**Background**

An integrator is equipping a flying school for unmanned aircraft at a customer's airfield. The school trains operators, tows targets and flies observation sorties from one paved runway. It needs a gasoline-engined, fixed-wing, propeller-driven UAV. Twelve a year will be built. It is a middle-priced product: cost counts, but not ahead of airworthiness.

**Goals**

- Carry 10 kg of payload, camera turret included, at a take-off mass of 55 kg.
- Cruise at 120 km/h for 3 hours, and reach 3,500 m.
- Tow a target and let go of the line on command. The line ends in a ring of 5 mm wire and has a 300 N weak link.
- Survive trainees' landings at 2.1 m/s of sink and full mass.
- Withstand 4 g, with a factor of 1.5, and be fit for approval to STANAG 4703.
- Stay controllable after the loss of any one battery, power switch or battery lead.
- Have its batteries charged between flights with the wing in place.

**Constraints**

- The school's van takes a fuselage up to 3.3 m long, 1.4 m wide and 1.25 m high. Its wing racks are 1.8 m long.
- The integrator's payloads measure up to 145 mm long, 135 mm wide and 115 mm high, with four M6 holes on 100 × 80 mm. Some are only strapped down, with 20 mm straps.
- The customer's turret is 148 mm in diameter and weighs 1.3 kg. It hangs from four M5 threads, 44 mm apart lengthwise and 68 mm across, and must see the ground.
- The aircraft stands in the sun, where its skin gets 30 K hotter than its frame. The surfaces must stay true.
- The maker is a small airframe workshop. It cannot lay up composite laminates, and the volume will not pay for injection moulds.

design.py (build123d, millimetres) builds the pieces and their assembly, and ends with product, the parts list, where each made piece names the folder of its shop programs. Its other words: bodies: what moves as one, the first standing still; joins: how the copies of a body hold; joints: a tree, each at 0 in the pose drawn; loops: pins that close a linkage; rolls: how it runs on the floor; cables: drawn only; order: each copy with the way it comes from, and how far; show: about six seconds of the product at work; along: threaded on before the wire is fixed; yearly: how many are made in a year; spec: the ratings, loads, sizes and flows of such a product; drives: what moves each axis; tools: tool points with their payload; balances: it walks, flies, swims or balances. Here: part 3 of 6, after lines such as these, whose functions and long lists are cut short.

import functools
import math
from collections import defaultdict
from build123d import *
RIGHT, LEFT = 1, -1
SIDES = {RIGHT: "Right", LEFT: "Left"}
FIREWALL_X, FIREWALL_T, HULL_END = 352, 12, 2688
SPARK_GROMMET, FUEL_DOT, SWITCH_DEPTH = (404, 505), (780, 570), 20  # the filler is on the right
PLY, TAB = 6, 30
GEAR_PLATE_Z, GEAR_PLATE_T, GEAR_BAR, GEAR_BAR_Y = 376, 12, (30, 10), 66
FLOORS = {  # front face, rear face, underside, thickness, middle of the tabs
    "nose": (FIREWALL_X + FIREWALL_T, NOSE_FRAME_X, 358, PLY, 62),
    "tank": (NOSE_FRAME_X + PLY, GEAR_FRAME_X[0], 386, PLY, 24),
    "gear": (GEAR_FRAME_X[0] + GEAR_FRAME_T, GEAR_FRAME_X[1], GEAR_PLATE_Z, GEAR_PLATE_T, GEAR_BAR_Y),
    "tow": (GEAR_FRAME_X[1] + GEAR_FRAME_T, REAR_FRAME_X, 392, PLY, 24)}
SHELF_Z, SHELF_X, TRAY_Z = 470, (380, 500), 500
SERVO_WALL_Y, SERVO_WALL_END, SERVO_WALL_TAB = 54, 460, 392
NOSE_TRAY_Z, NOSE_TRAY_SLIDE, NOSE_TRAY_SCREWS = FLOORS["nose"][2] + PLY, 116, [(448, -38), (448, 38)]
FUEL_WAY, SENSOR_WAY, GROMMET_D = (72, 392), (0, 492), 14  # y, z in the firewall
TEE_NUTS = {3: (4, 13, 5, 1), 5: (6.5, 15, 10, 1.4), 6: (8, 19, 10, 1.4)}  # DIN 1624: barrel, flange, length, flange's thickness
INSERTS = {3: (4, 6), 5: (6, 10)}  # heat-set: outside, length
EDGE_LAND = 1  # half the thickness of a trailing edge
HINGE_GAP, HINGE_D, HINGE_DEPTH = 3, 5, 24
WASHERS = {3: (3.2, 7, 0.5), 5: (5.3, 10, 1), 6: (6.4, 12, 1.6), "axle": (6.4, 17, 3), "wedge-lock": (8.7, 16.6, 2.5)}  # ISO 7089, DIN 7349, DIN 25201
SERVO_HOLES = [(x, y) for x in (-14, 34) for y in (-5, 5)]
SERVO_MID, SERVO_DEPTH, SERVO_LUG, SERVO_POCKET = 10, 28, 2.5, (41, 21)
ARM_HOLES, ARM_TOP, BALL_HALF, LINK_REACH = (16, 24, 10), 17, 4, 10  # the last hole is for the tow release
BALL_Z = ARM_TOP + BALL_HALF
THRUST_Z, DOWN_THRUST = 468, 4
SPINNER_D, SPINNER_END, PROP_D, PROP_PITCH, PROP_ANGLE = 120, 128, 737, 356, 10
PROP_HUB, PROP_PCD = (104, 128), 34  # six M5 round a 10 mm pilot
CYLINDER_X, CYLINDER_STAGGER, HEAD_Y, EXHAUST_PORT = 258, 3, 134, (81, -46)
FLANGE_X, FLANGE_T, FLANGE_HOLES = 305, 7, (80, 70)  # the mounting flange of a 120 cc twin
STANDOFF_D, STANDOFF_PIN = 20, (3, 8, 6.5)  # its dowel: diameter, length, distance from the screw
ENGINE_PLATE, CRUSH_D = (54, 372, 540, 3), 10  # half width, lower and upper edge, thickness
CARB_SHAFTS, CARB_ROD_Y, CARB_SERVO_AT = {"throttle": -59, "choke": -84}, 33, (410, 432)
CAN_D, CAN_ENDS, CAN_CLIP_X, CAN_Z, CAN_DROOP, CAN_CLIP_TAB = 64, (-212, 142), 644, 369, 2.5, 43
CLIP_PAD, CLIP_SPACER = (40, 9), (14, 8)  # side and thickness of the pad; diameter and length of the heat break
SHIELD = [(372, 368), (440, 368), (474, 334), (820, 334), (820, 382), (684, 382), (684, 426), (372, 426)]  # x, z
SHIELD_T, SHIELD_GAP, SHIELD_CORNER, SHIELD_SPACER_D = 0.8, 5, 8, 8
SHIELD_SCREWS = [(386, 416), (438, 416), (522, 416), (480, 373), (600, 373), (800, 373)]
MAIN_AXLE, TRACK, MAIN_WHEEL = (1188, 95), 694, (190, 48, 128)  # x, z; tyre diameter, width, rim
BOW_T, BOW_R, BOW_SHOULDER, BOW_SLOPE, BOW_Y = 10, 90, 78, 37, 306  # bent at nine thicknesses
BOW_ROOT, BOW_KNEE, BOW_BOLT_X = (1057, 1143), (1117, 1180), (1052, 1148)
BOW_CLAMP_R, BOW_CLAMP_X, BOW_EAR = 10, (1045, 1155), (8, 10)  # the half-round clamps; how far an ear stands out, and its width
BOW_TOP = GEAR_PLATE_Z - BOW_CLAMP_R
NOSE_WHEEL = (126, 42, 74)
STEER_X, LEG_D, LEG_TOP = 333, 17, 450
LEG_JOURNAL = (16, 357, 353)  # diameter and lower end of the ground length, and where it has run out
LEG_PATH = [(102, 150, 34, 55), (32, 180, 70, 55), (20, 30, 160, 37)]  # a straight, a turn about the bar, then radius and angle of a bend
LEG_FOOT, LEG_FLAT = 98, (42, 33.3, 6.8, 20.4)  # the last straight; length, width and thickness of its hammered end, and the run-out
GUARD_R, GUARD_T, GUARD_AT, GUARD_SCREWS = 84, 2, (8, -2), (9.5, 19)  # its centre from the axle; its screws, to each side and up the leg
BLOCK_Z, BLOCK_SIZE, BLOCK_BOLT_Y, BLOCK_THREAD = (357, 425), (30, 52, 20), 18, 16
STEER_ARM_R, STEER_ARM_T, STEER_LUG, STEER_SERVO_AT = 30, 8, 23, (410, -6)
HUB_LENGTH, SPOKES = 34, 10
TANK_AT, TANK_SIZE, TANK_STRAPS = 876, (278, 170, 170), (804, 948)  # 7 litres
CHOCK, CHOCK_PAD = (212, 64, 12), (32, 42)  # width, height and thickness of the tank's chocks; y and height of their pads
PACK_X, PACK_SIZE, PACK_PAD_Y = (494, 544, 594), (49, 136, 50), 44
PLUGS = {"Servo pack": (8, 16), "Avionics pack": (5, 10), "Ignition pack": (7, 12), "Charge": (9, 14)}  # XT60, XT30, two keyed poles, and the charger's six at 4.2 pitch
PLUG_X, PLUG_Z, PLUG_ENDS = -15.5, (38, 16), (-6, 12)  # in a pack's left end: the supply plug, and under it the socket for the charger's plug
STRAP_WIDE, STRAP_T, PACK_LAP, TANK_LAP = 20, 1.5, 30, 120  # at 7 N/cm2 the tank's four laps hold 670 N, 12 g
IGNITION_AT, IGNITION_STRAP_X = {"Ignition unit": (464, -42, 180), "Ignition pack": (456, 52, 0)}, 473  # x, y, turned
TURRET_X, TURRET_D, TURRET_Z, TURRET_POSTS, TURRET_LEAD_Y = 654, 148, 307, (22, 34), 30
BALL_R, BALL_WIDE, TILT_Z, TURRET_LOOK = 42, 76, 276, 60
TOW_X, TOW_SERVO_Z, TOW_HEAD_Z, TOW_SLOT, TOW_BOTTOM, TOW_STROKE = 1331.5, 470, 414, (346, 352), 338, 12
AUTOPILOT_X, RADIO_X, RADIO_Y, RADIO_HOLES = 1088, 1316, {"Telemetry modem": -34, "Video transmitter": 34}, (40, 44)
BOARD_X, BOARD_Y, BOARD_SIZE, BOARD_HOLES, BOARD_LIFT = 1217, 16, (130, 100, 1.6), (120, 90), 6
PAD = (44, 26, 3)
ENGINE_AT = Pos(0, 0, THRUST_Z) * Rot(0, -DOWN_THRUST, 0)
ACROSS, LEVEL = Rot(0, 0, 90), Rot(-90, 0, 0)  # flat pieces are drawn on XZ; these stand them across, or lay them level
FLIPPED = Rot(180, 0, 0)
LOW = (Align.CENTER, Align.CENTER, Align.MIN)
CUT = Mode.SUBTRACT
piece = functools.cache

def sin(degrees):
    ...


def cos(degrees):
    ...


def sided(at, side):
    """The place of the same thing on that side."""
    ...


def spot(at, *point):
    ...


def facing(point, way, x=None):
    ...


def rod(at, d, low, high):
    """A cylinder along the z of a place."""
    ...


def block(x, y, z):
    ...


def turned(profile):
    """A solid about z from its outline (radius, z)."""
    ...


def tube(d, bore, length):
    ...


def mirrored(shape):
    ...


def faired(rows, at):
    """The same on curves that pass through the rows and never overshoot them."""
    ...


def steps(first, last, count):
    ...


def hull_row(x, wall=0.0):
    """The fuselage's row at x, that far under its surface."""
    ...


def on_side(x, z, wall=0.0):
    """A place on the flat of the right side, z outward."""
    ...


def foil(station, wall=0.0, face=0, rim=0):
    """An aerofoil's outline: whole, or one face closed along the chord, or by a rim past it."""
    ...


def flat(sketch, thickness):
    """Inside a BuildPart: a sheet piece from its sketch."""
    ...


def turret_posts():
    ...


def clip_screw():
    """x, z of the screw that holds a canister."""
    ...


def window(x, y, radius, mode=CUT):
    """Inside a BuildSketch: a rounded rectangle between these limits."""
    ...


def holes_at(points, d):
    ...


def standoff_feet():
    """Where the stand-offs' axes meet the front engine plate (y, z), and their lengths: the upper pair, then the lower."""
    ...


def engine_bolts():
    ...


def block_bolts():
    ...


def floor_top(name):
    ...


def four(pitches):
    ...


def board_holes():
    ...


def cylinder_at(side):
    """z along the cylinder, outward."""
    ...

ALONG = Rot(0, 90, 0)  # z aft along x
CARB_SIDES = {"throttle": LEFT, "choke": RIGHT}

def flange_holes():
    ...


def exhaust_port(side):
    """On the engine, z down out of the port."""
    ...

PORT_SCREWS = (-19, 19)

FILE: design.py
def finned_cylinder():
    with BuildPart() as part:
        add(rod(Pos(), 50, 20, 112))
        for z in range(56, 112, 6):
            with BuildSketch(Plane.XY.offset(z)):
                RectangleRounded(76, 86, 20)
            extrude(amount=2)
        with BuildSketch(Plane.XY.offset(110)):
            RectangleRounded(72, 80, 18)
        extrude(amount=6)
        for y in range(-32, 33, 8):
            half, top = 34 - y * y / 130, HEAD_Y - y * y / 170
            with BuildSketch(Plane.XZ.offset(y)):
                Polygon((-half, 115), (half, 115), (half - 3, top), (10 - half, top), (-half, top - 9), align=None)
            extrude(amount=1.3, both=True)
        add(turned([(0, 115), (10.5, 115), (10.5, 140), (8, 146), (0, 148)]))  # plug and its cap
        add(rod(Pos(0, 0, 139) * ALONG, 10, 0, 30))
    return part.part


@piece
def make_engine():
    cylinder = finned_cylinder()
    with BuildPart() as part:
        add(ALONG * turned([(10, 152), (19, 152), (20, 190), (37, 222), (38, FLANGE_X - 1), (0, FLANGE_X - 1), (0, 232), (10, 232)]))
        with BuildSketch(Plane.YZ.offset(FLANGE_X)):
            RectangleRounded(FLANGE_HOLES[0] + 18, FLANGE_HOLES[1] + 18, 9)
            holes_at(flange_holes(), 6.4)
        extrude(amount=-FLANGE_T)
        for side in SIDES:
            add(ENGINE_AT.inverse() * cylinder_at(side) * cylinder)
            add(exhaust_port(side) * block((-25, 25), (-14, 14), (-24, 0)))
            add([rod(exhaust_port(side) * Pos(x, 0), d, -14, 1) for x, d in ((0, 20), *((x, 5) for x in PORT_SCREWS))], mode=CUT)
        add(block((CYLINDER_X - 22, CYLINDER_X + 22), (-20, 20), (-47, -30)))  # reed block
        add([rod(Pos(CYLINDER_X + x, 0), d, -48, -34) for x, d in ((0, 19), (-16, 5), (16, 5))], mode=CUT)
        add(block((156, 172), (-6, 6), (-27, -17)))  # Hall sensor
    return part.part


def prop_bolts():
    return [(PROP_PCD / 2 * cos(a), PROP_PCD / 2 * sin(a)) for a in range(0, 360, 60)]


@piece
def make_crankshaft():
    """z aft from the spinner's tip, as for propeller and spinner."""
    with BuildPart() as part:
        add(turned([(0, 80), (4.98, 80), (4.98, SPINNER_END + 5), (23, SPINNER_END + 5), (23, 149), (14, 151), (9.96, 151), (9.96, 231.8), (0, 231.8)]))
        add([rod(Pos(x, y), 5, SPINNER_END, 148) for x, y in prop_bolts()] + [rod(Pos(), 5, 79, 96)], mode=CUT)
    return part.part


def bolted_disc(d, low, high):
    with BuildPart() as part:
        with BuildSketch(Plane.XY.offset(low)):
            Circle(d / 2)
            holes_at([(0, 0)], 10)
            holes_at(prop_bolts(), 5.2)
        extrude(amount=high - low)
    return part.part


@piece
def make_propeller():
    def section(r, chord, thick):
        angle = min(math.degrees(math.atan2(PROP_PITCH, 2 * math.pi * r)), math.degrees(math.asin(min(23 / chord, 1))))
        place = facing((r, 0, sum(PROP_HUB) / 2), (0, -sin(angle), cos(angle)), (0, cos(angle), sin(angle)))
        return place * foil((0, -chord / 2, chord / 2, (thick - 1.5 * EDGE_LAND) / chord, 0))
    rows = [(24, 44, 16), (70, 58, 13), (120, 62, 10), (180, 58, 7.5), (240, 48, 5.5), (300, 34, 4.2), (345, 20, 3), (PROP_D / 2, 8, 2.2)]
    blade = Solid.make_loft([section(*faired(rows, r)) for r in steps(rows[0][0], rows[-1][0], 13)])
    with BuildPart() as part:
        add([blade, Rot(0, 0, 180) * blade])
        add(bolted_disc(66, *PROP_HUB))
        add([rod(Pos(), 56, 90, PROP_HUB[0]), rod(Pos(), SPINNER_D + 6, PROP_HUB[1], 140)], mode=CUT)
    return part.part


@piece
def make_prop_washer():
    return bolted_disc(48, PROP_HUB[0] - 5, PROP_HUB[0])


SPINNER_REGISTER = 3  # the step that centres the cone


@piece
def make_spinner_backplate():
    with BuildPart() as part:
        add(bolted_disc(SPINNER_D, SPINNER_END, SPINNER_END + 5))
        add(Pos(0, 0, SPINNER_END) * tube(SPINNER_D + 2, SPINNER_D - 5.1, SPINNER_REGISTER), mode=CUT)
    return part.part


@piece
def make_spinner():
    outside = [(5, 2), (15, 14), (32, 42), (50, 86), (SPINNER_D / 2 - 0.5, SPINNER_END)]
    with BuildPart() as part:
        with BuildSketch(Plane.XZ):
            with BuildLine():
                Spline(outside)
                r, z = outside[-1]
                Polyline((r, z), (SPINNER_D / 2, z + SPINNER_REGISTER), (r - 2, z + SPINNER_REGISTER), (r - 2, z))
                Spline([(r - 2, z) for r, z in outside[:0:-1]])
                Polyline((outside[1][0] - 2, outside[1][1]), (7, outside[1][1]), (7, 78), (2.6, 78), (2.6, 10), (4.4, 10), (4.4, 2), outside[0])
            make_face()
        revolve(axis=Axis.Z)
        with BuildSketch(Plane.YZ):
            window((-29, 29), (101, 150), 8, Mode.ADD)
        extrude(amount=80, both=True, mode=CUT)
    return part.part


def carb_shaft(name):
    """On the engine, z out to its lever, which hangs down along x."""
    return facing((CYLINDER_X, 0, CARB_SHAFTS[name]), (0, CARB_SIDES[name], 0), (0, 0, -1))


@piece
def make_carburettor():
    with BuildPart() as part:
        with BuildSketch(Plane.XY.offset(-92)):
            with Locations((CYLINDER_X, 0)):
                RectangleRounded(44, 42, 4)
        extrude(amount=45)
        add(rod(Pos(CYLINDER_X, 0, -70) * ALONG, 36, -26, 0))  # diaphragm cover
        add(rod(Pos(CYLINDER_X, 8, -72) * ALONG, 4, 0, 33))  # fuel inlet
        add([rod(Pos(CYLINDER_X - 17, 0, z) * Rot(90, 0, 0), 4, 0, 36) for z in (-80, -88)])  # needles
        add([rod(Pos(CYLINDER_X + x, 0), d, -93, -46) for x, d in ((0, 19), (-16, 5.2), (16, 5.2))], mode=CUT)
        add([rod(carb_shaft(name), 5.05, -22, 22) for name in CARB_SHAFTS], mode=CUT)
    return part.part


@piece
def make_carburettor_lever():
    top = CARB_ROD_Y - BALL_HALF
    with BuildPart() as part:
        add([rod(Pos(), 5, -23, top), rod(Pos(), 9, -23, -21.1), rod(Pos(), 9, 21.1, top)])
        add(rod(Rot(0, 0, 45) * Rot(90, 0, 0), 18, -0.4, 0.4))
        with BuildSketch(Plane.XY.offset(top)):
            with Locations((ARM_HOLES[0] / 2, 0)):
                SlotCenterToCenter(ARM_HOLES[0], 8)
            holes_at([(ARM_HOLES[0], 0)], 3)
        extrude(amount=-4)
    return part.part


def standoff_foot(k):
    """z out of the foot, which is cut to the down thrust."""
    return Pos(0, 0, standoff_feet()[k][2]) * Rot(0, DOWN_THRUST, 0)


def standoff_pin(k):
    """The dowel in the foot, which clocks the stand-off in the engine plate."""
    return standoff_foot(k) * Pos(-STANDOFF_PIN[2], 0, 0)


STANDOFF_THREAD, STANDOFF_PIN_DEPTH = 16, 5.2


@piece
def make_standoff(k):
    with BuildPart() as part:
        Cylinder(STANDOFF_D / 2, 70, align=LOW)
        add(rod(standoff_foot(k), 40, 0, 40), mode=CUT)
        add([rod(at, 6, -STANDOFF_THREAD, 1) for at in (FLIPPED, standoff_foot(k))], mode=CUT)
        add(rod(standoff_pin(k), STANDOFF_PIN[0] - 0.01, -STANDOFF_PIN_DEPTH - 1, 1), mode=CUT)
    return part.part


CAN_STANDS_OFF = 15
CAN_CLIP_AT = on_side(CAN_CLIP_X, CAN_Z) * Pos(0, 0, CAN_D / 2 + CAN_STANDS_OFF)
CAN_AT = CAN_CLIP_AT * Rot(0, 0, CAN_DROOP) * ALONG
PIPE_D, INLET = 25, 22


@piece
def make_canister():
    r, (front, rear) = CAN_D / 2, CAN_ENDS
    return turned([(PIPE_D / 2, front - INLET), (PIPE_D / 2, front - 3), (r - 3, front), (r, front + 3), (r, rear - 4), (r - 4, rear), (11, rear + 4), (11, rear + 28),
                   (10, rear + 28), (10, rear + 2), (r - 1, rear - 4), (r - 1, front + 4), (PIPE_D / 2 - 1, front - 2), (PIPE_D / 2 - 1, front - INLET)])


@piece
def make_coupler():
    r, far = PIPE_D / 2, CAN_ENDS[0] - 4
    return turned([(r, far - 42), (r + 3.5, far - 42), (r + 3.5, far - 36), (r + 2.5, far - 36), (r + 2.5, far - 6), (r + 3.5, far - 6), (r + 3.5, far), (r, far)])


@piece
def make_canister_clip():
    """z away from the fuselage, x up."""
    with BuildPart() as part:
        ring = LEVEL
        add(rod(ring, CAN_D + 2.4, -4, 4))
        add(block((0, CAN_CLIP_TAB + 10), (-8, 8), (-CAN_D / 2 - 2.4, -CAN_D / 2)))
        add(rod(Pos(CAN_CLIP_TAB, 0), CLIP_SPACER[0], CLIP_SPACER[1] - CAN_D / 2 - CAN_STANDS_OFF, -CAN_D / 2 - 1))
        add([rod(ring, CAN_D, -9, 9), rod(Pos(CAN_CLIP_TAB, 0), 5.5, -60, 0)], mode=CUT)
    return part.part


@piece
def make_clip_spacer():
    return tube(CLIP_SPACER[0], 5.3, CLIP_SPACER[1] - 0.02)

def header(side):
    port, end = ENGINE_AT * exhaust_port(side), sided(CAN_AT, side) * Pos(0, 0, CAN_ENDS[0] - INLET - 2)
    way = Plane(end).z_dir
    path = Edge.make_spline([spot(port, 0, 0, 4), (274, side * 108, 405), (310, side * 132, 388), spot(end, 0, 0, -22)], [Plane(port).z_dir, way])
    with BuildPart() as part:
        add(Solid.sweep(Face(Wire.make_circle(11.5, Plane(port).offset(4)), [Wire.make_circle(10.4, Plane(port).offset(4))]), path))
        add(end * turned([(10, -23), (PIPE_D / 2, -23), (PIPE_D / 2, 0), (10, 0)]))
        for t in (0.3, 0.52):  # collars of the flexible length
            add(facing(path @ t, path % t) * turned([(10.9, -3), (14, -3), (14, 3), (10.9, 3)]))
        with BuildSketch(Plane(port)):
            RectangleRounded(50, 28, 6)
            holes_at([(0, 0)], 20)
            holes_at([(x, 0) for x in PORT_SCREWS], 5.3)
        extrude(amount=4.5)
    return part.part


@piece
def make_right_header():
    return header(RIGHT)


@piece
def make_left_header():
    return header(LEFT)


def shield_arc():
    """The inner face of a heat shield in plan, along the right side."""
    first, last = min(SHIELD)[0], max(SHIELD)[0]
    return Edge.make_three_point_arc(*[(x, hull_row(x)[1] + SHIELD_GAP, 0) for x in steps(first, last, 3)])


def on_shield(x, z):
    """The place on a heat shield's outer face that lies over this one on the fuselage."""
    arc, at = shield_arc(), on_side(x, z)
    return at * Pos(0, 0, arc.radius + SHIELD_T - (Vector(at.position.X, at.position.Y) - arc.arc_center).length)


def shield_outline(along=lambda x: x):
    """On XY as (x, z), or unrolled."""
    with BuildSketch() as outline:
        Polygon(*[(along(x), z) for x, z in SHIELD], align=None)
        fillet(outline.vertices(), SHIELD_CORNER)
    return outline.sketch.face()


def shield_holes():
    return [(on_shield(x, z), 3.4) for x, z in SHIELD_SCREWS] + [(on_shield(*clip_screw()), CLIP_SPACER[0] + 2)]


@piece
def make_right_heat_shield():
    """Black outside and bare inside, with air behind it: at 250 C on the canister the shell stays under 60 C."""
    arc, (low, high) = shield_arc(), (pick(z for _, z in SHIELD) for pick in (min, max))
    with BuildPart() as part:
        with BuildSketch(Plane.XY.offset(low)):
            with Locations(arc.arc_center):
                Circle(arc.radius + SHIELD_T)
                Circle(arc.radius, mode=CUT)
        extrude(amount=high - low)
        extrude(Plane.XZ * shield_outline(), 200, dir=(0, 1, 0), mode=Mode.INTERSECT)
        add([rod(at, d, -3, 2) for at, d in shield_holes()], mode=CUT)
    return part.part


@piece
def make_shield_spacer():
    return tube(SHIELD_SPACER_D, 3.2, SHIELD_GAP + 0.5)


@piece
def make_left_heat_shield():
    return mirrored(make_right_heat_shield())


# ======================================================================== Landing gear
BOW_BEND = (BOW_SHOULDER, BOW_TOP - BOW_T - BOW_R)  # y, z of the first bend's centre
BOW_SLANT = (BOW_Y - BOW_R - BOW_SHOULDER) / cos(BOW_SLOPE)
BOW_DROP = BOW_BEND[1] - BOW_SLANT * sin(BOW_SLOPE) - MAIN_AXLE[1]
BOW_EYE = 17


def bow_foot():
    """The upright end of the bow, on XY with y down from the knee."""
    with BuildSketch() as outline:
        with BuildLine():
            eye = [(MAIN_AXLE[0] + BOW_EYE * cos(a), BOW_DROP + BOW_EYE * sin(a)) for a in (-10, 70, 145)]
            Polyline(eye[2], (BOW_KNEE[0], 0), (BOW_KNEE[1], 0), eye[0])
            ThreePointArc(*eye)
        make_face()
        holes_at([(MAIN_AXLE[0], BOW_DROP)], 10.2)
    return outline.sketch


def bow_middle():
    """The level middle of the bow, on XY. An ear lies inboard of each screw and keeps it from sliding sideways."""
    (out, wide), near = BOW_EAR, GEAR_BAR_Y - 3.3
    with BuildSketch() as outline:
        window(BOW_ROOT, (-BOW_SHOULDER, BOW_SHOULDER), 0, Mode.ADD)
        for s in SIDES:
            window((BOW_ROOT[0] - out, BOW_ROOT[1] + out), sorted((s * (near - wide), s * near)), 0, Mode.ADD)
        fillet([corner for corner in outline.vertices() if abs(corner.Y) < GEAR_BAR_Y], 2.5)
    return outline.sketch


@piece
def make_main_bow():
    """A leaf spring without holes at its root, which rocks in its clamps so that the middle bends too. At 55 kg and 2.1 m/s of sink a wheel takes 1440 N
    and rises 70: 390 MPa with the wheels spinning up, against a yield of 503. A frame runs along its upper face: y outward along it, z out of it."""
    def bent(at, width, angle):
        face = at * Face(Wire.make_polygon([(width[0], 0, 0), (width[1], 0, 0), (width[1], 0, -BOW_T), (width[0], 0, -BOW_T)]))
        centre = at * Pos(0, 0, -BOW_T - BOW_R)
        return Solid.revolve(face, angle, Axis(centre.position, (-1, 0, 0))), centre * Rot(-angle, 0, 0) * Pos(0, 0, BOW_T + BOW_R)

    def leaf(at, face):
        return at * Solid.extrude(face, (0, 0, -BOW_T))
    shoulder, at = bent(Pos(0, BOW_SHOULDER, BOW_TOP), BOW_ROOT, BOW_SLOPE)
    slant = leaf(at, Face(Wire.make_polygon([(BOW_ROOT[0], 0), (BOW_ROOT[1], 0), (BOW_KNEE[1], BOW_SLANT), (BOW_KNEE[0], BOW_SLANT)])))
    knee, at = bent(at * Pos(0, BOW_SLANT), BOW_KNEE, 90 - BOW_SLOPE)
    leg = [shoulder, slant, knee, leaf(at, bow_foot().face())]
    with BuildPart() as part:
        extrude(Pos(0, 0, BOW_TOP) * bow_middle(), BOW_T, dir=(0, 0, -1))
        add(leg + [mirrored(solid) for solid in leg])
    return part.part


@piece
def make_bow_clamp():
    """Half round, with its flat on z = 0. The bow lies between the crowns of two, so its legs cannot pry on screws or wood."""
    with BuildPart() as part:
        add(rod(ALONG, 2 * BOW_CLAMP_R, *BOW_CLAMP_X))
        split(bisect_by=Plane.XY, keep=Keep.BOTTOM)
        add([rod(Pos(x, 0), 6.4, -BOW_CLAMP_R - 1, 1) for x in BOW_BOLT_X], mode=CUT)
    return part.part


AXLE_TAP, JOURNAL_D, JOURNAL_FILLET, AXLE_COLLAR = 14, 11.99, 0.3, (24, 6, 16)  # the collar's diameter and thickness, and the neck
AXLE_SHANK, AXLE_SHOULDER = 24, TRACK / 2 - HUB_LENGTH / 2 - BOW_Y - BOW_T
JOURNAL_LENGTH = HUB_LENGTH - 0.3


def axle(shank, shoulder):
    """A stub with an M10 shank, from the face of its collar, of quenched and tempered bar (yield 750).
    A main wheel's 1440 N with a quarter of that from the side give 350 MPa at the journal's fillet."""
    (collar, thick, neck), r, end = AXLE_COLLAR, JOURNAL_D / 2, shoulder + JOURNAL_LENGTH
    with BuildPart() as part:
        with BuildSketch(Plane.XZ) as outline:
            Polygon((0, -shank), (4, -shank), (5, 1 - shank), (5, 0), (collar / 2, 0), (collar / 2, thick), (neck / 2, thick + 3), (neck / 2, shoulder), (r, shoulder),
                    (r, end - 0.5), (r - 0.5, end), (3, end), (3, end - AXLE_TAP), (0, end - AXLE_TAP), align=None)
            fillet(outline.vertices().sort_by_distance((r, shoulder, 0))[0], JOURNAL_FILLET)
        revolve(axis=Axis.Z)
    return part.part


@piece
def make_main_axle():
    return axle(AXLE_SHANK, AXLE_SHOULDER)


SPACER_D, SPACER_BORE, SPACER_LENGTH = 16, 12.2, HUB_LENGTH - 16


@piece
def make_bearing_spacer():
    return tube(SPACER_D, SPACER_BORE, SPACER_LENGTH)


@piece
def make_wheel_hub(wheel):
    """For two bearings 6001."""
    r, w, h = wheel[2] / 2, wheel[1] / 2 - 5, HUB_LENGTH / 2
    half = [(12, h - 8), (13.985, h - 8), (13.985, h), (18, h), (20, h - 4), (0.66 * r, 7), (0.72 * r, w - 4), (r - 7, w - 7), (r - 4, w), (r, w), (r, w - 2), (r - 3, w - 3)]
    with BuildPart() as part:
        add(turned(half + [(x, -z) for x, z in half[::-1]]))
        if r > 50:
            with BuildSketch():
                with PolarLocations(0, SPOKES):
                    Polygon((22, -3), (0.62 * r, -8), (0.62 * r, 8), (22, 3), align=None)
                fillet(vertices(), 2)
            extrude(amount=30, both=True, mode=CUT)
    return part.part


@piece
def make_tyre(wheel):
    outer, w, r = wheel[0] / 2, wheel[1] / 2, wheel[2] / 2
    with BuildPart() as part:
        with BuildSketch(Plane.XZ):
            with BuildLine():
                Polyline((r, w - 5), (r, w - 7), (r - 3, w - 8), (r - 3, 8 - w), (r, 7 - w), (r, 5 - w))
                Spline((r, 5 - w), (r + 11, -w), (outer - 6, -0.66 * w), (outer, 0), (outer - 6, 0.66 * w), (r + 11, w), (r, w - 5))
            make_face()
        revolve(axis=Axis.Z)
    return part.part


def leg_frames():
    """Places at the ends of the nose leg's straights, z down along it, x to the inside of the bend."""
    places = [Pos(STEER_X, 0, LEG_TOP) * FLIPPED]
    for length, turn, radius, angle in LEG_PATH:
        places.append(places[-1] * Pos(0, 0, length) * Rot(0, 0, turn))
        places.append(places[-1] * Pos(radius, 0, 0) * Rot(0, angle, 0) * Pos(-radius, 0, 0))
    return [*places, places[-1] * Pos(0, 0, LEG_FOOT)]


STEER_ARM_Z = BLOCK_Z[0] + BLOCK_SIZE[2] + 2
STEER_HUB_HIGH = BLOCK_Z[1] - 2 - STEER_ARM_Z  # the arm's hub fills the room between the bushes' flanges
STEER_PIN_Z = STEER_HUB_HIGH - 7  # near the upper bush, where the leg has under a third of its bending moment
LEG_EYE = leg_frames()[-2] * Pos(0, 0, (leg_frames()[-2].position.Z - NOSE_WHEEL[0] / 2) / cos(LEG_PATH[-1][-1]))  # where it crosses the axle
LEG_Y = -LEG_EYE.position.Y
NOSE_AXLE_AT = Pos(0, LEG_Y, 0) * LEG_EYE * Rot(90, 0, 0)  # the middle of the wheel: z to the right, y down the leg
FOOT_AT = NOSE_AXLE_AT * Pos(0, 0, LEG_D / 2 - LEG_Y)  # on the inner face of the leg's flat
NOSE_SHANK, NOSE_SHOULDER = 20, LEG_Y - LEG_D / 2 - HUB_LENGTH / 2


def guard_screws():
    """On the outer face of the leg's flat, z outward."""
    return [FOOT_AT * Pos(s * GUARD_SCREWS[0], -GUARD_SCREWS[1], -LEG_FLAT[2]) * FLIPPED for s in SIDES]


def steering_pin():
    return Pos(STEER_X, LEG_D / 2, STEER_ARM_Z + STEER_PIN_Z) * LEVEL


def leg_holes():
    """Place (z outward), diameter and depth."""
    return [(steering_pin(), 4.1, LEG_D + 2), (FOOT_AT, 10.2, LEG_FLAT[2] + 4), *((at, 4.3, LEG_FLAT[2] + 2) for at in guard_screws())]


def leg_journal():
    """The ground outline (radius, z) about the steering axis."""
    d, low, run_out = LEG_JOURNAL
    return [(LEG_D / 2 - 0.05, run_out), (d / 2, low), (d / 2, LEG_TOP)]


def leg_flat():
    """The hammered end, along z from where the bar is still round. Its face toward -y is flush with the bar."""
    (length, wide, thick, run), r = LEG_FLAT, LEG_D / 2
    corners = [Vector(x * wide / 2, thick * (y > 0) - r, run) for x, y in ((1, 1), (-1, 1), (-1, -1), (1, -1))]
    quarters = [Edge.make_circle(r, start_angle=a, end_angle=a + 90) for a in range(0, 360, 90)]
    faces = [Face(Wire(quarters)), Face(Wire.make_polygon(corners))]
    for k, quarter in enumerate(quarters):
        faces += [Shell.make_loft([Wire([quarter]), Vertex(corners[k])], True).face(), Face(Wire.make_polygon([quarter @ 0, corners[k - 1], corners[k]]))]
    return Solid(Shell(faces)).fix() + block((-wide / 2, wide / 2), (-r, thick - r), (run, run + length))


@piece
def make_nose_leg():
    """A spring, bent soft, hardened to 42 HRC (yield 1180) and ground where it steers. It swings forward and to the left, and comes down beside the wheel.
    2800 N up the leg with a quarter of that in drag give 780 MPa in the crank. The bar is round with a hammered foot"""
    places = leg_frames()
    places[-1] *= Pos(0, 0, -LEG_FLAT[0] - LEG_FLAT[3])
    with BuildPart() as part:
        with BuildLine() as path:
            for k, (a, b) in enumerate(zip(places, places[1:])):
                TangentArc(a.position, b.position, tangent=Plane(a).z_dir) if k % 2 else Line(a.position, b.position)
        with BuildSketch(Plane(places[0])):
            Circle(LEG_D / 2)
        sweep(path=path.line)
        add(places[-1] * leg_flat())
        add(Pos(STEER_X, 0) * turned([*leg_journal(), (LEG_D, LEG_TOP), (LEG_D, LEG_JOURNAL[2])]), mode=CUT)
        add([rod(at, d, -deep, 1) for at, d, deep in leg_holes()], mode=CUT)
    return part.part


@piece
def make_nose_axle():
    return axle(NOSE_SHANK, NOSE_SHOULDER)


@piece
def make_mudguard():
    """About the axle. Its cheek is screwed to the leg; the right side is open for the wheel."""
    half, own = LEG_Y - LEG_D / 2, Pos(-NOSE_AXLE_AT.position) * NOSE_AXLE_AT
    centre = Pos(GUARD_AT[0], 0, GUARD_AT[1]) * LEVEL
    with BuildPart() as part:
        for wall, mode in ((0, Mode.ADD), (GUARD_T, CUT)):
            drum = rod(centre, 2 * (GUARD_R - wall), wall - half, half - wall)
            add(drum.fillet(11 - wall, drum.edges().filter_by(GeomType.CIRCLE)), mode=mode)
        add(rod(LEVEL, NOSE_WHEEL[0] + 4, 0, 40), mode=CUT)
        add(rod(centre, 2 * GUARD_R - 20, 0, 40), mode=CUT)
        with BuildSketch(Plane.XZ):
            Polygon((-44, 110), (-38, 35), (-5, -4), (6, -11), (120, 14), (120, 120), align=None)
        extrude(amount=40, both=True, mode=Mode.INTERSECT)
        aside, up = GUARD_SCREWS
        add(own * block((-aside - 6, aside + 6), (-up - 6, -6), (-half, GUARD_T - half)))  # lug behind the leg's flat
        add([rod(own, AXLE_COLLAR[0] + 2, -40, 0), *(rod(own * Pos(s * aside, -up), 4.4, -40, 0) for s in SIDES)], mode=CUT)
    return part.part


BUSH_D, BUSH_FLANGE = 20, 24
BLOCK_BACK = FIREWALL_X - ENGINE_PLATE[3] - STEER_X


def block_threads():
    """In the back of a steering block, z outward."""
    return [Pos(BLOCK_BACK, s * BLOCK_BOLT_Y, BLOCK_SIZE[2] / 2) * ALONG for s in SIDES]


@piece
def make_steering_block():
    """Stands on the front engine plate. The screws of both are tightened with a ground 16 mm bar through the bushes."""
    deep, wide, high = BLOCK_SIZE
    with BuildPart() as part:
        with BuildSketch():
            window((BLOCK_BACK - deep, BLOCK_BACK), (-wide / 2, wide / 2), 3, Mode.ADD)
            holes_at([(0, 0)], BUSH_D)
        extrude(amount=high)
        add([rod(at, 6, -BLOCK_THREAD, 1) for at in block_threads()], mode=CUT)
    return part.part


@piece
def make_steering_bush():
    """Its outside is r7, for a reamed seat; its bore is chamfered to lead the leg in."""
    bore, outside = LEG_JOURNAL[0] / 2 + 0.05, BUSH_D / 2 + 0.02
    return turned([(bore, -17.5), (bore + 0.5, -18), (outside, -18), (outside, 0), (BUSH_FLANGE / 2, 0), (BUSH_FLANGE / 2, 1.9), (bore + 0.5, 1.9), (bore, 1.4)])


STEER_HUB, STEER_BORE = 24, LEG_JOURNAL[0] + 0.1


def steering_hub_outline():
    with BuildSketch() as outline:
        RectangleRounded(STEER_HUB, STEER_HUB, 4)
    return outline.sketch


def steering_arm_outline():
    with BuildSketch() as outline:
        add(steering_hub_outline())
        with Locations(((STEER_ARM_R - STEER_LUG) / 2, 0)):
            SlotCenterToCenter(STEER_ARM_R + STEER_LUG, 9)
        fillet([corner for corner in outline.vertices() if abs(abs(corner.X) - STEER_HUB / 2) < 0.01 and abs(corner.Y) < 5], 3.4)
    return outline.sketch


@piece
def make_steering_arm():
    """x out along the arm. A screw goes through hub and leg, and takes the landing load to the upper bush in double shear (160 MPa at 2800 N).
    The arm meets the engine plate at 29 degrees one way, and the lug opposite it at 30 the other."""
    with BuildPart() as part:
        extrude(steering_arm_outline(), STEER_ARM_T)
        extrude(steering_hub_outline(), STEER_HUB_HIGH)
        cross = Pos(0, 0, STEER_PIN_Z) * ALONG
        add([rod(Pos(), STEER_BORE, -1, 50), rod(Pos(STEER_ARM_R, 0), 3, -1, 9), rod(cross, 4.1, -20, 20)], mode=CUT)
    return part.part


# ======================================================================== Tow release
TOW_SEAT, TOW_BODY_D, TOW_THREAD, TOW_PIN_D, TOW_BORE, TOW_FLAT = FLOORS["tow"][2], 25, (12, 15), 6, 6.2, 2.5
TOW_PIN = (TOW_SLOT[1] - TOW_STROKE + 1, TOW_HEAD_Z + 5)  # tip and top
TOW_SLOT_BACK, TOW_FLAT_FROM = -8.2, TOW_HEAD_Z - 5  # room for a ring of 5 mm wire
# The line has a weak link of 300 N. Dry, the pin then takes 270 N to draw; the servo's 10 mm hole gives 300 N rated and 670 N at peak.


@piece
def make_tow_body():
    r, bore, top = TOW_THREAD[0] / 2, TOW_BORE / 2, TOW_SEAT + TOW_THREAD[1]
    with BuildPart() as part:
        add(turned([(bore, TOW_BOTTOM), (TOW_BODY_D / 2 - 1, TOW_BOTTOM), (TOW_BODY_D / 2, TOW_BOTTOM + 1), (TOW_BODY_D / 2, TOW_SEAT), (r, TOW_SEAT), (r, top - 1), (r - 1, top), (bore, top)]))
        add(block((TOW_SLOT_BACK, 20), (-20, 20), TOW_SLOT), mode=CUT)
    return part.part


@piece
def make_tow_pin():
    tip, top = TOW_PIN
    with BuildPart() as part:
        add(turned([(0, tip), (TOW_PIN_D / 2 - 1, tip), (TOW_PIN_D / 2, tip + 1), (TOW_PIN_D / 2, top), (0, top)]))
        add(block((-9, -TOW_FLAT), (-9, 9), (TOW_FLAT_FROM, top)), mode=CUT)
        add(rod(Pos(0, 0, TOW_HEAD_Z) * ALONG, 3, -9, 9), mode=CUT)
    return part.part


# ======================================================================== Servos, links and hinges
@piece
def make_servo():
    """z along the output, from the underside of the lugs."""
    with BuildPart() as part:
        with BuildSketch(Plane.XY.offset(-SERVO_DEPTH)):
            window((SERVO_MID - 20, SERVO_MID + 20), (-10, 10), 1.5, Mode.ADD)
        extrude(amount=SERVO_DEPTH + 10)
        with BuildSketch():
            window((SERVO_MID - 27.5, SERVO_MID + 27.5), (-9.5, 9.5), 1.5, Mode.ADD)
            holes_at(SERVO_HOLES, 3.2)
        extrude(amount=SERVO_LUG)
        add(rod(Pos(), 14, 10, 11.5))
        add(rod(Pos(), 6, 2, 12), mode=CUT)
    return part.part


@piece
def make_servo_arm():
    with BuildPart() as part:
        add(turned([(0, 2.1), (2.97, 2.1), (2.97, 11.7), (6, 11.7), (6, ARM_TOP), (0, ARM_TOP)]))
        with BuildSketch(Plane.XY.offset(ARM_TOP)):
            with Locations((ARM_HOLES[1] / 2, 0)):
                SlotCenterToCenter(ARM_HOLES[1], 7)
            holes_at([(r, 0) for r in ARM_HOLES], 3)
        extrude(amount=-3.5)
    return part.part


@piece
def make_link_ball():
    with BuildPart() as part:
        Sphere(3.5)
        Cylinder(2.2, 2 * BALL_HALF)
        Cylinder(1.52, 10, mode=CUT)
    return part.part


@piece
def make_ball_link():
    """x along the rod."""
    with BuildPart() as part:
        Cylinder(5.2, 3.2)
        add(ALONG * turned([(0, 4.5), (1.5, 4.5), (2.8, 9), (2.8, LINK_REACH + 10), (1.5, LINK_REACH + 10), (1.5, LINK_REACH - 2), (0, LINK_REACH - 2)]))
        Sphere(3.54, mode=CUT)
    return part.part


@piece
def make_pushrod(length):
    return rod(Pos(), 3, -length, 0)


@piece
def make_pushrod_sleeve(length):
    return tube(5, 3.1, length)


@piece
def make_hinge_fork():
    """y along the pin; the shank points forward."""
    with BuildPart() as part:
        add(rod(ALONG, HINGE_D, -HINGE_GAP - 12, -2.7))
        for s in SIDES:
            add([rod(LEVEL, 4.6, *sorted((s * 1, s * 2.1))), block((-3, 0), sorted((s * 1, s * 2.1)), (-1.2, 1.2))])
        add(rod(LEVEL, 1.6, -2, 2))
    return part.part


@piece
def make_hinge_tongue():
    with BuildPart() as part:
        add([rod(ALONG, HINGE_D, 2.9, HINGE_DEPTH), rod(LEVEL, 4.6, -0.95, 0.95), block((0, 3), (-0.95, 0.95), (-1.2, 1.2))])
        add(rod(LEVEL, 1.66, -2, 2), mode=CUT)
    return part.part


# ======================================================================== Equipment
def socket_places(size, sockets):
    """In the +x end, then in the -x end; z outward."""
    return [Pos(end * size[0] / 2, (k - (count - 1) / 2) * size[1] / (count + 0.6), size[2] / 2) * Rot(0, 90 * end, 0) for end, count in zip((1, -1), sockets) for k in range(count)]


def case(size, corner, sockets):
    """A unit's case standing on z = 0, with rows of sockets in its ends."""
    with BuildPart() as part:
        with BuildSketch():
            RectangleRounded(size[0], size[1], corner)
        extrude(amount=size[2])
        chamfer(part.faces().sort_by(Axis.Z)[-1].edges(), 1)
        for at in socket_places(size, sockets):
            with Locations(at):
                Box(7, 7, 2 * SOCKET_DEPTH, mode=CUT)
    return part.part


SOCKET_DEPTH = 4
UNITS = {  # size, corner, sockets in each end
    "Autopilot": ((84, 54, 30), 3, (6, 3)), "Receiver": ((50, 28, 15), 3, (0, 1)), "Airspeed sensor": ((44, 26, 12), 2, (2, 1)), "Static manifold": ((22, 26, 12), 2, (2, 1)),
    "Telemetry modem": ((56, 36, 16), 3, (3, 0)), "Video transmitter": ((56, 36, 16), 3, (4, 1)),
    "Ignition unit": ((70, 50, 26), 4, (3, 1)), "Ignition pack": ((72, 38, 24), 6, (0, 0)), "Ignition kill switch": ((44, 30, 10), 2, (3, 1)),
    "Servo fuse": ((40, 16, 12), 3, (1, 1)), "Small fuse": ((40, 16, 12), 3, (1, 1))}


@piece
def make_unit(name):
    return case(*UNITS[name])


STATIC_PORT = Pos(30, -UNITS["Autopilot"][0][1] / 2, 20) * Rot(90, 0, 0)  # of the autopilot's barometer, z outward


@piece
def make_autopilot():
    with BuildPart() as part:
        add(case(*UNITS["Autopilot"]))
        add(rod(STATIC_PORT, 4, -1, 5))
    return part.part


def pack_sockets():
    """For the supply plug and the charge plug, z outward."""
    return [Pos(PLUG_X, -PACK_SIZE[1] / 2, z) * Rot(90, 0, 0) for z in PLUG_Z]


@piece
def make_plug(kind):
    """Two cut corners are its key."""
    wide, high = PLUGS[kind]
    with BuildPart() as part:
        with BuildSketch(Plane.XY.offset(PLUG_ENDS[0])) as outline:
            Rectangle(wide, high)
            chamfer(outline.vertices().group_by(Axis.Y)[-1], wide / 4)
        extrude(amount=PLUG_ENDS[1] - PLUG_ENDS[0])
    return part.part


@piece
def make_pack(name):
    with BuildPart() as part:
        add(case(PACK_SIZE, 4, (0, 0)))
        add([at * make_plug(kind) for at, kind in zip(pack_sockets(), (name, "Charge"))], mode=CUT)
    return part.part


IGNITION_SOCKET = socket_places(UNITS["Ignition pack"][0], (1, 0))[0]  # for the ignition pack's plug, z outward


@piece
def make_ignition_pack():
    with BuildPart() as part:
        add(case(*UNITS["Ignition pack"]))
        add(IGNITION_SOCKET * make_plug("Ignition pack"), mode=CUT)
    return part.part


@piece
def make_radio(name):
    """A finned case with lugs: 200 cm2, so 35 K over the bay in still air at 7 W."""
    length, wide, high = UNITS[name][0]
    with BuildPart() as part:
        add(case(*UNITS[name]))
        with BuildSketch():
            RectangleRounded(RADIO_HOLES[0] + 8, RADIO_HOLES[1] + 8, 3)
            holes_at(four(RADIO_HOLES), 3.2)
        extrude(amount=RADIO_LUG)
        with BuildSketch(Plane.XY.offset(high)):
            with GridLocations(0, 5, 1, 7):
                Rectangle(length - 6, 1.5)
        extrude(amount=16)
    return part.part


RADIO_LUG = 2


@piece
def make_blade_antenna():
    """z down from the belly, x aft."""
    with BuildPart() as part:
        with BuildSketch(Plane.XY.offset(0.05)):
            Ellipse(20, 8)
        with BuildSketch(Plane.XY.offset(48)):
            with Locations((12, 0)):
                Ellipse(11, 3)
        loft()
        add(rod(Pos(), 12, -10, 1))
    return part.part


@piece
def make_tie_anchor():
    with BuildPart() as part:
        with BuildSketch():
            window((-4, 12), (-4, 4), 2, Mode.ADD)
            holes_at([(0, 0)], 3.2)
        extrude(amount=ANCHOR_T)
        add(block((5, 11), (-4, 4), (0, 4.5)))
        add(block((6, 10), (-5, 5), (ANCHOR_T, 3.3)), mode=CUT)
    return part.part


ANCHOR_T = 1.5


@piece
def make_foam_pad():
    with BuildPart() as part:
        with BuildSketch(Plane.XZ) as outline:
            RectangleRounded(*PAD[:2], 3)
        flat(outline, PAD[2])
    return part.part


@piece
def make_power_board():
    with BuildPart() as part:
        with BuildSketch():
            Rectangle(*BOARD_SIZE[:2])
            holes_at(board_holes(), 3.2)
        extrude(amount=BOARD_SIZE[2])
    return part.part


@piece
def make_board_spacer():
    return tube(6, 3.2, BOARD_LIFT)


TANK_CORNER, TANK_PORTS = 25, ((-9, 0), (7, -9), (7, 9))  # feed, vent and filler
TANK_NECK = Pos(-TANK_SIZE[0] / 2, 0, 120) * Rot(0, -90, 0)


@piece
def make_fuel_tank():
    with BuildPart() as part:
        for wall, mode in ((0, Mode.ADD), (2, CUT)):
            solid = block(*[(wall - size / 2, size / 2 - wall) for size in TANK_SIZE[:2]], (wall, TANK_SIZE[2] - wall))
            add(solid.fillet(TANK_CORNER - wall, solid.edges()), mode=mode)
        add(rod(TANK_NECK, 44, -1, 14))
        add([rod(TANK_NECK * Pos(x, y), 5, -4, 15) for x, y in TANK_PORTS], mode=CUT)
    return part.part


VENT_BARB = -18


@piece
def make_vent_fitting():
    """For a 12 mm hole in the belly, z outward. Its stub lets a drip fall clear of the shell."""
    return turned([(1.5, VENT_BARB), (2.5, VENT_BARB), (2.5, -9), (6, -9), (6, 0.05), (8, 0.05), (8, 3), (3, 5), (3, 18), (1.5, 18)])


def band(half, low, high, corner, keep=(-99, 999)):
    """A strap round this room, as far as it lies between two heights."""
    with BuildPart() as part:
        with BuildSketch(Plane.XZ):
            for grow, mode in ((STRAP_T, Mode.ADD), (0, CUT)):
                with BuildSketch(mode=mode) as loop:
                    window((-half - grow, half + grow), (low - grow, high + grow), 0, Mode.ADD)
                    fillet(loop.vertices().group_by(Axis.Y)[-1], corner + grow)
            window((-200, 200), keep, 0, Mode.INTERSECT)
        extrude(amount=STRAP_WIDE / 2, both=True)
    return part.part


@piece
def make_strap(size, corner, lap=0):
    """Round a load on its pads. The lower half is threaded while the floor lies open, and the upper half laps its ends."""
    half, high = size[1] / 2 + 0.05, PAD[2] + size[2]
    ends = high - corner - 2
    return band(half + STRAP_T, -PLY, high, corner + STRAP_T, (ends - lap, 999)) if lap else band(half, -PLY, high, corner, (-99, ends))


@piece
def make_unit_strap(name):
    _, wide, high = UNITS[name][0]
    return band(wide / 2, -PLY, PAD[2] + high, 1)


TURRET_TOP, TURRET_NECK = hull_row(TURRET_X)[2] - 4, (130, 13)  # diameter and height of the pan bearing
TILT_AT = Pos(TURRET_X, 0, TILT_Z) * Rot(0, -90 - TURRET_LOOK, 0)  # z along the line of sight


@piece
def make_camera_turret():
    """Its fixed collar, with the pan motor and slip ring."""
    with BuildPart() as part:
        add(rod(Pos(TURRET_X, 0), TURRET_D, TURRET_Z + 0.5, TURRET_TOP))
        add(rod(Pos(TURRET_X, 0, TURRET_Z), TURRET_NECK[0] + 0.1, 0, TURRET_NECK[1] + 0.1), mode=CUT)
        add([rod(Pos(x, y), 12, TURRET_TOP, FLOORS["nose"][2]) for x, y in turret_posts()])
        add([rod(Pos(x, y), 5, FLOORS["nose"][2] - 14, 400) for x, y in turret_posts()], mode=CUT)
    return part.part


@piece
def make_turret_yoke():
    axis, half = Pos(TURRET_X, 0, TILT_Z) * LEVEL, BALL_WIDE / 2 + 0.5
    with BuildPart() as part:
        with Locations((TURRET_X, 0, TURRET_Z)):
            Sphere(TURRET_D / 2 - 1, arc_size2=0, align=(Align.CENTER, Align.CENTER, Align.MAX))
            Cylinder(TURRET_NECK[0] / 2, TURRET_NECK[1], align=LOW)
        add([rod(axis, 2 * BALL_R + 1, -half, half), rod(axis, 16.1, -half - 8, half + 8)], mode=CUT)
        add(block((TURRET_X - 99, TURRET_X + 99), (-half, half), (200, TILT_Z + 20)), mode=CUT)
    return part.part


@piece
def make_turret_ball():
    """z along the line of sight, y along its trunnions."""
    with BuildPart() as part:
        Cylinder(BALL_R, BALL_WIDE, rotation=(90, 0, 0))
        fillet(part.edges().filter_by(GeomType.CIRCLE), 12)
        Cylinder(8, BALL_WIDE + 16.8, rotation=(90, 0, 0))
        add([rod(Pos(0, y), d, BALL_R - 7, BALL_R + 1) for y, d in ((-13, 28), (16, 20))], mode=CUT)  # day and infrared windows
    return part.part


@piece
def make_panel_switch():
    """For a 12 mm hole."""
    return turned([(0, -SWITCH_DEPTH), (5, -SWITCH_DEPTH), (5, -12), (6, -12), (6, 0.05), (10.5, 0.05), (10, 2.5), (7, 3), (6.5, 5), (0, 5.5)])


@piece
def make_grommet(wall):
    r = GROMMET_D / 2
    return turned([(3.6, -wall - 2), (r + 0.5, -wall - 2), (r + 1.5, -wall - 0.1), (r, -wall - 0.1), (r, 0.05), (r + 3, 0.05), (r + 2, 2.5), (3.6, 2.5)])


# ======================================================================== Standard parts
SOCKET_HEADS = {3: (5.5, 2.5), 4: (7, 3), 5: (8.5, 4), 6: (10, 5), 8: (13, 6)}  # head, key
BUTTON_HEADS = {3: (5.7, 1.65, 2), 4: (7.6, 2.2, 2.5), 5: (9.5, 2.75, 3), 6: (10.5, 3.3, 4)}  # head, height, key


def screw_shape(d, length, head, high, key, point=0.12):
    with BuildPart() as part:
        add(turned([(0, -length), (d / 2 - d * point, -length), (d / 2, d * point * (2 if point > 0.3 else 1) - length), (d / 2, 0), *head, (0, high)]))
        with BuildSketch(Plane.XY.offset(high)):
            RegularPolygon(key / 2, 6, major_radius=False)
        extrude(amount=-0.55 * high, mode=CUT)
    return part.part


@piece
def make_socket_screw(d, length):
    head, key = SOCKET_HEADS[d]
    return screw_shape(d, length, [(head / 2, 0), (head / 2, 0.9 * d), (0.45 * head, d)], d, key)


@piece
def make_button_screw(d, length):
    head, high, key = BUTTON_HEADS[d]
    return screw_shape(d, length, [(head / 2, 0), (head / 2, 0.15 * high), (0.45 * head, 0.4 * high), (0.62 * key, high)], high, key)


@piece
def make_tapping_screw(length):
    return screw_shape(2.9, length, [(2.75, 0), (2.75, 1.4), (1.8, 2.4)], 2.4, 2, 0.4)


@piece
def make_set_screw(d, length):
    return turned([(0, -length), (0.4 * d, -length), (d / 2, 0.1 * d - length), (d / 2, 0), (0.27 * d, 0), (0.27 * d, -2.5), (0, -2.5)])


@piece
def make_nut(d, flats, high, insert=0):
    with BuildPart() as part:
        with BuildSketch():
            RegularPolygon(flats / 2, 6, major_radius=False)
        extrude(amount=high)
        if insert:
            add(turned([(0, high), (0.47 * flats, high), (0.4 * flats, high + insert), (0, high + insert)]))
        add(rod(Pos(), d, -1, 20), mode=CUT)
    return part.part


@piece
def make_washer(size):
    bore, d, thickness = WASHERS[size]
    return tube(d, bore, thickness)


@piece
def make_insert(size):
    d, length = INSERTS[size]
    return turned([(size / 2, -length), (d / 2, -length), (d / 2, 0), (size / 2, 0)])


@piece
def make_tee_nut(d):
    barrel, flange, length, thick = TEE_NUTS[d]
    return turned([(d / 2, -length), (barrel / 2, -length), (barrel / 2, 0), (flange / 2, 0), (flange / 2, thick), (d / 2, thick)])


@piece
def make_dowel(d, length):
    r, point = d / 2, d / 10
    return turned([(0, 0), (r - point, 0), (r, point), (r, length - point), (r - point, length), (0, length)])


@piece
def make_bearing_ring(outer):
    return tube(28, 17.2, 8) if outer else turned([(6.3, 0), (8.55, 0), (8.55, 8), (6.3, 8), (6, 7.7), (6, 0.3)])


# ======================================================================== How it goes together
FRAME = "airframe"
PLACES, BODIES, AT = defaultdict(list), {FRAME: []}, {}
JOINS, JOINTS, LOOPS, DRIVES, ORDER = [], [], [], [], []
PUSHRODS, SLEEVES = {}, {}
UP, DOWN, AFT, FORWARD = (0, 0, 1), (0, 0, -1), (1, 0, 0), (-1, 0, 0)
SERVO_TORQUE, SERVO_PEAK, SERVO_SPEED = 3.0, 6.7, 400  # N m and degrees a second at 7.4 V


def put(name, at=Location(), body=FRAME):
    PLACES[name].append(at)
    copy = f"{name}-{len(PLACES[name])}"
    BODIES.setdefault(body, []).append(copy)
    AT[copy] = at
    return copy


def xyz(vector):
    return [round(v, 4) for v in vector]


def way(at, *local):
    """A direction of a place; its z if none is named."""
    return spot(at, *(local or UP)) - at.position


def join(how, copy, *others):
    JOINS.extend([copy, other, how] for other in others)


def fit(order, copies, source=None, travel=60, **more):
    """The next step: these copies come from that way, or along the z of the first."""
    copies = [copies] if isinstance(copies, str) else list(copies)
    move = more or {"from": xyz(way(AT[copies[0]]) if source is None else source), "travel": travel}
    order.append({"put": copies, **move})
    return copies[0] if len(copies) == 1 else copies


def first(order, copy):
    order.append({"put": [copy]})
    return copy


def group(order, name, inner, source=None, travel=60, **more):
    order.append({"group": name, "steps": inner})
    fit(order, "@" + name, source, travel, **more)


def screws(order, name, places, body=FRAME, travel=40):
    """Screws, nuts or washers that go on along their own axes; those that point one way share a step.
    A screw in a metal thread is set with thread-locker, unless it has a lock nut"""
    ways = defaultdict(list)
    for at in places:
        ways[tuple(round(v, 3) for v in way(at))].append(put(name, at, body))
    for copies in ways.values():
        fit(order, copies, travel=travel)
    return [copy for copies in ways.values() for copy in copies]


def washers(order, size, places):
    """Gives the places on top of them."""
    screws(order, f"Washer M{size}", places, travel=20)
    return [at * Pos(0, 0, WASHERS[size][2]) for at in places]


def inserts(order, places, host, size=3):
    join("press", host, *screws(order, f"Insert M{size}", places, travel=INSERTS[size][1] + 2))  # knurled and melted in


def fitted_with_inserts(name, places, at=Location(), size=3):
    """The steps for a sintered piece with its threads."""
    order = []
    inserts(order, places, first(order, put(name, at)), size)
    return order


def hinge(name, on, moves, at, axis, limits=None, **more):
    JOINTS.append({"name": name, "type": "hinge", "on": on, "moves": moves, "at": xyz(at), "axis": xyz(axis), **({"range": list(limits)} if limits else {}), **more})


class Linkage:
    """A servo, its arm, and a pushrod with two ball links to a lever. seat: the servo's place; end: the far ball's, z away from its lever."""

    def __init__(self, name, seat, angle, radius, end, lever, kind, planar=True):
        self.name, self.seat, self.end, self.lever = name, seat, end, lever
        arm, link = name + " servo", name + " rod"
        self.near = seat * Rot(0, 0, angle) * Pos(radius, 0, BALL_Z)
        a, b = self.near.position, end.position
        along, length = (b - a).normalized(), (b - a).length
        PUSHRODS[kind] = round(length - 2 * LINK_REACH)
        self.servo, self.arm = put("Servo", seat), put("Servo arm", seat * Rot(0, 0, angle), arm)
        self.rod = put(kind, facing((a + b) / 2 + along * (PUSHRODS[kind] / 2), along), link)
        self.links = [(put("Ball link", facing(at.position, way(at) - x * way(at).dot(x), x), link), put("Link ball", at, body))
                      for at, x, body in ((self.near, along, arm), (end, -along, lever))]
        self.nuts = [put("Nut M3", AT[eye] * Pos(LINK_REACH + 10, 0, 0) * ALONG * Rot(0, 0, 30), link) for eye, _ in self.links]
        self.along, self.sleeve = along, None
        if not planar:  # a carbon sleeve keeps the tail's long rods from buckling
            SLEEVES[kind] = PUSHRODS[kind] - 26
            self.sleeve = put(kind + " sleeve", facing((a + b) / 2 - along * (SLEEVES[kind] / 2), along), link)
            join("glue", self.sleeve, self.rod)
        hinge(arm, FRAME, arm, seat.position, way(seat))
        if planar:
            hinge(link, arm, link, a, way(seat))
            LOOPS.append({"between": [link, lever], "at": xyz(b), "axis": xyz(way(seat))})
        else:
            JOINTS.append({"name": link, "type": "ball", "on": arm, "moves": link, "at": xyz(a), "axis": xyz(along)})
            LOOPS.append({"between": [link, lever], "at": xyz(b), "type": "ball"})

    def drive(self, gain):
        """gain: torque at the lever for one at the servo."""
        DRIVES.append({"joint": self.name, "by": [self.servo, self.arm], "rated": round(SERVO_TORQUE * gain, 1), "peak": round(SERVO_PEAK * gain, 1), "speed": round(SERVO_SPEED / gain)})

    def fit_servo(self, order, **more):
        """Into sintered nylon."""
        fit(order, [self.servo, self.arm], **more)
        screws(order, "Tapping screw 2.9x9.5", [self.seat * Pos(x, y, SERVO_LUG) for x, y in SERVO_HOLES], travel=20)

    def bolt_servo(self, order):
        """Through plywood."""
        fit(order, [self.servo, self.arm])
        screws(order, "Screw M3x14", [self.seat * Pos(x, y, SERVO_LUG) for x, y in SERVO_HOLES], travel=20)
        screws(order, "Lock nut M3", [self.seat * Pos(x, y, -PLY) * FLIPPED * Rot(0, 0, 30) for x, y in SERVO_HOLES], travel=10)

    def fit_rod(self, order, source=None, **more):
        inner = []
        first(inner, self.rod)
        if self.sleeve:
            fit(inner, self.sleeve, travel=130)
        for nut, pair, sense in zip(self.nuts, self.links, (-1, 1)):
            fit(inner, nut, self.along * sense, 20)
            fit(inner, pair, self.along * sense, 20)
        group(order, self.name + " pushrod", inner, way(self.seat) if source is None else source, **more)

    def screw_arm(self, order):
        screws(order, "Screw M3x12", [self.near * Pos(0, 0, BALL_HALF)], self.name + " servo", 16)

    def screw_lever(self, order, **more):
        fit(order, put("Screw M3x12", self.end * Pos(0, 0, BALL_HALF), self.lever), travel=16, **more)

    def connect(self, order):
        self.fit_rod(order, travel=30)
        self.screw_arm(order)
        self.screw_lever(order)


def on_pad(order, name, at, under, pads=(Location(),), taped=True):
    foam = fit(order, [put("Foam pad", at * pad * Pos(0, 0, PAD[2] / 2) * LEVEL) for pad in pads], way(at))
    unit = fit(order, put(name, at * Pos(0, 0, PAD[2])), way(at))
    for pad in foam if len(pads) > 1 else [foam]:
        join("glue", pad, under, *[unit] * taped)  # mounting tape on both faces, which peels off; a pack that is changed lies loose on its pad
    return unit

def strap_on(order, name, at, unit):
    """Through two slots, while the tray lies on the bench."""
    strap = fit(order, put(name, at * ACROSS), in_place="tied")
    join("tie", strap, unit)  # it closes by hook and loop
    return strap


def anchor(order, at, wall):
    """A screw through a shell, with an anchor for cable ties under its nut."""
    inside = at * Pos(0, 0, -wall) * FLIPPED * Rot(0, 0, -90 * (abs(way(at).Z) < 0.5))  # upright on a side
    screws(order, "Button screw M3x10", [at])
    fit(order, put("Tie anchor", inside), travel=12)
    screws(order, "Lock nut M3", [inside * Pos(0, 0, ANCHOR_T)], travel=10)


def through_panel(order, name, at, wall):
    fit(order, put(name, at))
    fit(order, put("Panel nut", at * Pos(0, 0, -wall - 0.05) * FLIPPED * Rot(0, 0, 30)), travel=25)


def tee_nuts(order, size, places, host):
    for nut in screws(order, f"Tee nut M{size}", places, travel=20):
        join("press", nut, host)  # its prongs are driven into the wood


def grommet(order, name, at, host):
    join("press", fit(order, put(name, at)), host)  # it is squeezed through the hole and springs out behind it


def standing(x, thickness):
    return Pos(x + thickness / 2, 0, 0) * ACROSS


def lying(z, thickness):
    return Pos(0, 0, z + thickness / 2) * Rot(-90, 0, 0)


def floor_at(name):
    return lying(*FLOORS[name][2:4])


STEER_ARM_AT = Pos(STEER_X, 0, STEER_ARM_Z) * Rot(0, 0, -90)
LINKS = {}


def build_nose_tray():
    order = []
    tray = first(order, put("Nose tray", lying(NOSE_TRAY_Z, PLY)))
    tee_nuts(order, 3, [Pos(x, y, NOSE_TRAY_Z + PLY) for x, y in NOSE_TRAY_SCREWS], tray)
    steer = LINKS["steering"] = Linkage("steering", Pos(*STEER_SERVO_AT, NOSE_TRAY_Z + PLY), -90, ARM_HOLES[1], STEER_ARM_AT * Pos(STEER_ARM_R, 0, STEER_ARM_T + BALL_HALF), "nose leg", "Steering pushrod")
    steer.drive(STEER_ARM_R / ARM_HOLES[1])
    steer.bolt_servo(order)
    steer.fit_rod(order, travel=30)
    steer.screw_arm(order)
    walls = []
    for name, side in CARB_SIDES.items():
        shaft = ENGINE_AT * carb_shaft(name)
        seat = facing((CARB_SERVO_AT[0], side * SERVO_WALL_Y, CARB_SERVO_AT[1]), (0, -side, 0), AFT)
        link = LINKS[name] = Linkage(name, seat, -side * (90 - DOWN_THRUST), ARM_HOLES[0], shaft * Pos(ARM_HOLES[0], 0, CARB_ROD_Y), name, name.capitalize() + " pushrod")
        link.drive(1)
        inner = []
        walls.append(first(inner, put("Servo wall", Pos(0, side * (SERVO_WALL_Y + PLY / 2), 0))))
        link.bolt_servo(inner)
        link.fit_rod(inner, travel=30)
        link.screw_arm(inner)
        group(order, name + " wall", inner, UP, 120)
        join("glue", walls[-1], tray)
    shelf = fit(order, put("Ignition shelf", lying(SHELF_Z, PLY)), UP)
    join("glue", shelf, *walls)
    for name, (x, y, turn) in IGNITION_AT.items():
        unit = on_pad(order, name, Pos(x, y, SHELF_Z + PLY) * Rot(0, 0, turn), shelf, taped=name != "Ignition pack")
        join("glue", shelf, strap_on(order, name + " strap", Pos(IGNITION_STRAP_X, y, SHELF_Z + PLY), unit))  # bonded under the shelf, so it stays when the pack is out
    join("press", fit(order, put("Ignition pack plug", AT["Ignition pack-1"] * IGNITION_SOCKET)), "Ignition pack-1")  # pulled by hand, as the pack is charged outside
    on_pad(order, "Ignition kill switch", Pos(476, 8, SHELF_Z + PLY), shelf)
    return order


def mount_standoffs(order, firewall):
    thickness, (_, length, _) = ENGINE_PLATE[3], STANDOFF_PIN
    join("glue", firewall, *fit(order, [put("Crush sleeve", Pos(FIREWALL_X, y, z) * ALONG) for y, z in engine_bolts() + block_bolts()], AFT))
    for x, source in ((FIREWALL_X - thickness, FORWARD), (FIREWALL_X + FIREWALL_T, AFT)):
        join("glue", firewall, fit(order, put("Engine plate", standing(x, thickness)), source))
    for k, (hole, (y, z)) in enumerate(zip(flange_holes(), engine_bolts())):
        inner, at = [], ENGINE_AT * Pos(FLANGE_X, *hole) * ALONG
        post = first(inner, put(("Upper", "Lower")[k // 2] + " stand-off", at))
        join("press", fit(inner, put("Stand-off pin", at * standoff_pin(k // 2) * Pos(0, 0, -STANDOFF_PIN_DEPTH)), travel=length), post)
        group(order, f"stand-off {k + 1}", inner, FORWARD)
        screws(order, "Screw M6x30", washers(order, 6, [Pos(FIREWALL_X + FIREWALL_T + thickness, y, z) * ALONG]))


def mount_steering_blocks(order):
    for k, z in enumerate(BLOCK_Z):
        inner, at = [], Pos(STEER_X, 0, z)
        holder = first(inner, put("Steering block", at))
        join("press", fit(inner, put("Steering bush", at * FLIPPED if k else at * Pos(0, 0, BLOCK_SIZE[2]))), holder)
        group(order, f"steering block {k + 1}", inner, FORWARD)
    screws(order, "Screw M6x30", washers(order, 6, [Pos(FIREWALL_X + FIREWALL_T + ENGINE_PLATE[3], y, z) * ALONG for y, z in block_bolts()]))


def fit_chocks(order, floor, frames):
    for frame, x, sense in zip(frames, FLOORS["tank"][:2], (1, -1)):
        chock = fit(order, put("Tank chock", Pos(x + sense * CHOCK[2] / 2, 0, floor_top("tank")) * ACROSS), (sense, 0, 0), 30)
        join("glue", chock, floor, frame)
        pads = [facing((x + sense * CHOCK[2], s * CHOCK_PAD[0], floor_top("tank") + CHOCK_PAD[1]), (sense, 0, 0), (0, 1, 0)) for s in SIDES]
        join("glue", chock, *fit(order, [put("Foam pad", at * Pos(0, 0, PAD[2] / 2) * LEVEL) for at in pads], (sense, 0, 0), 20))
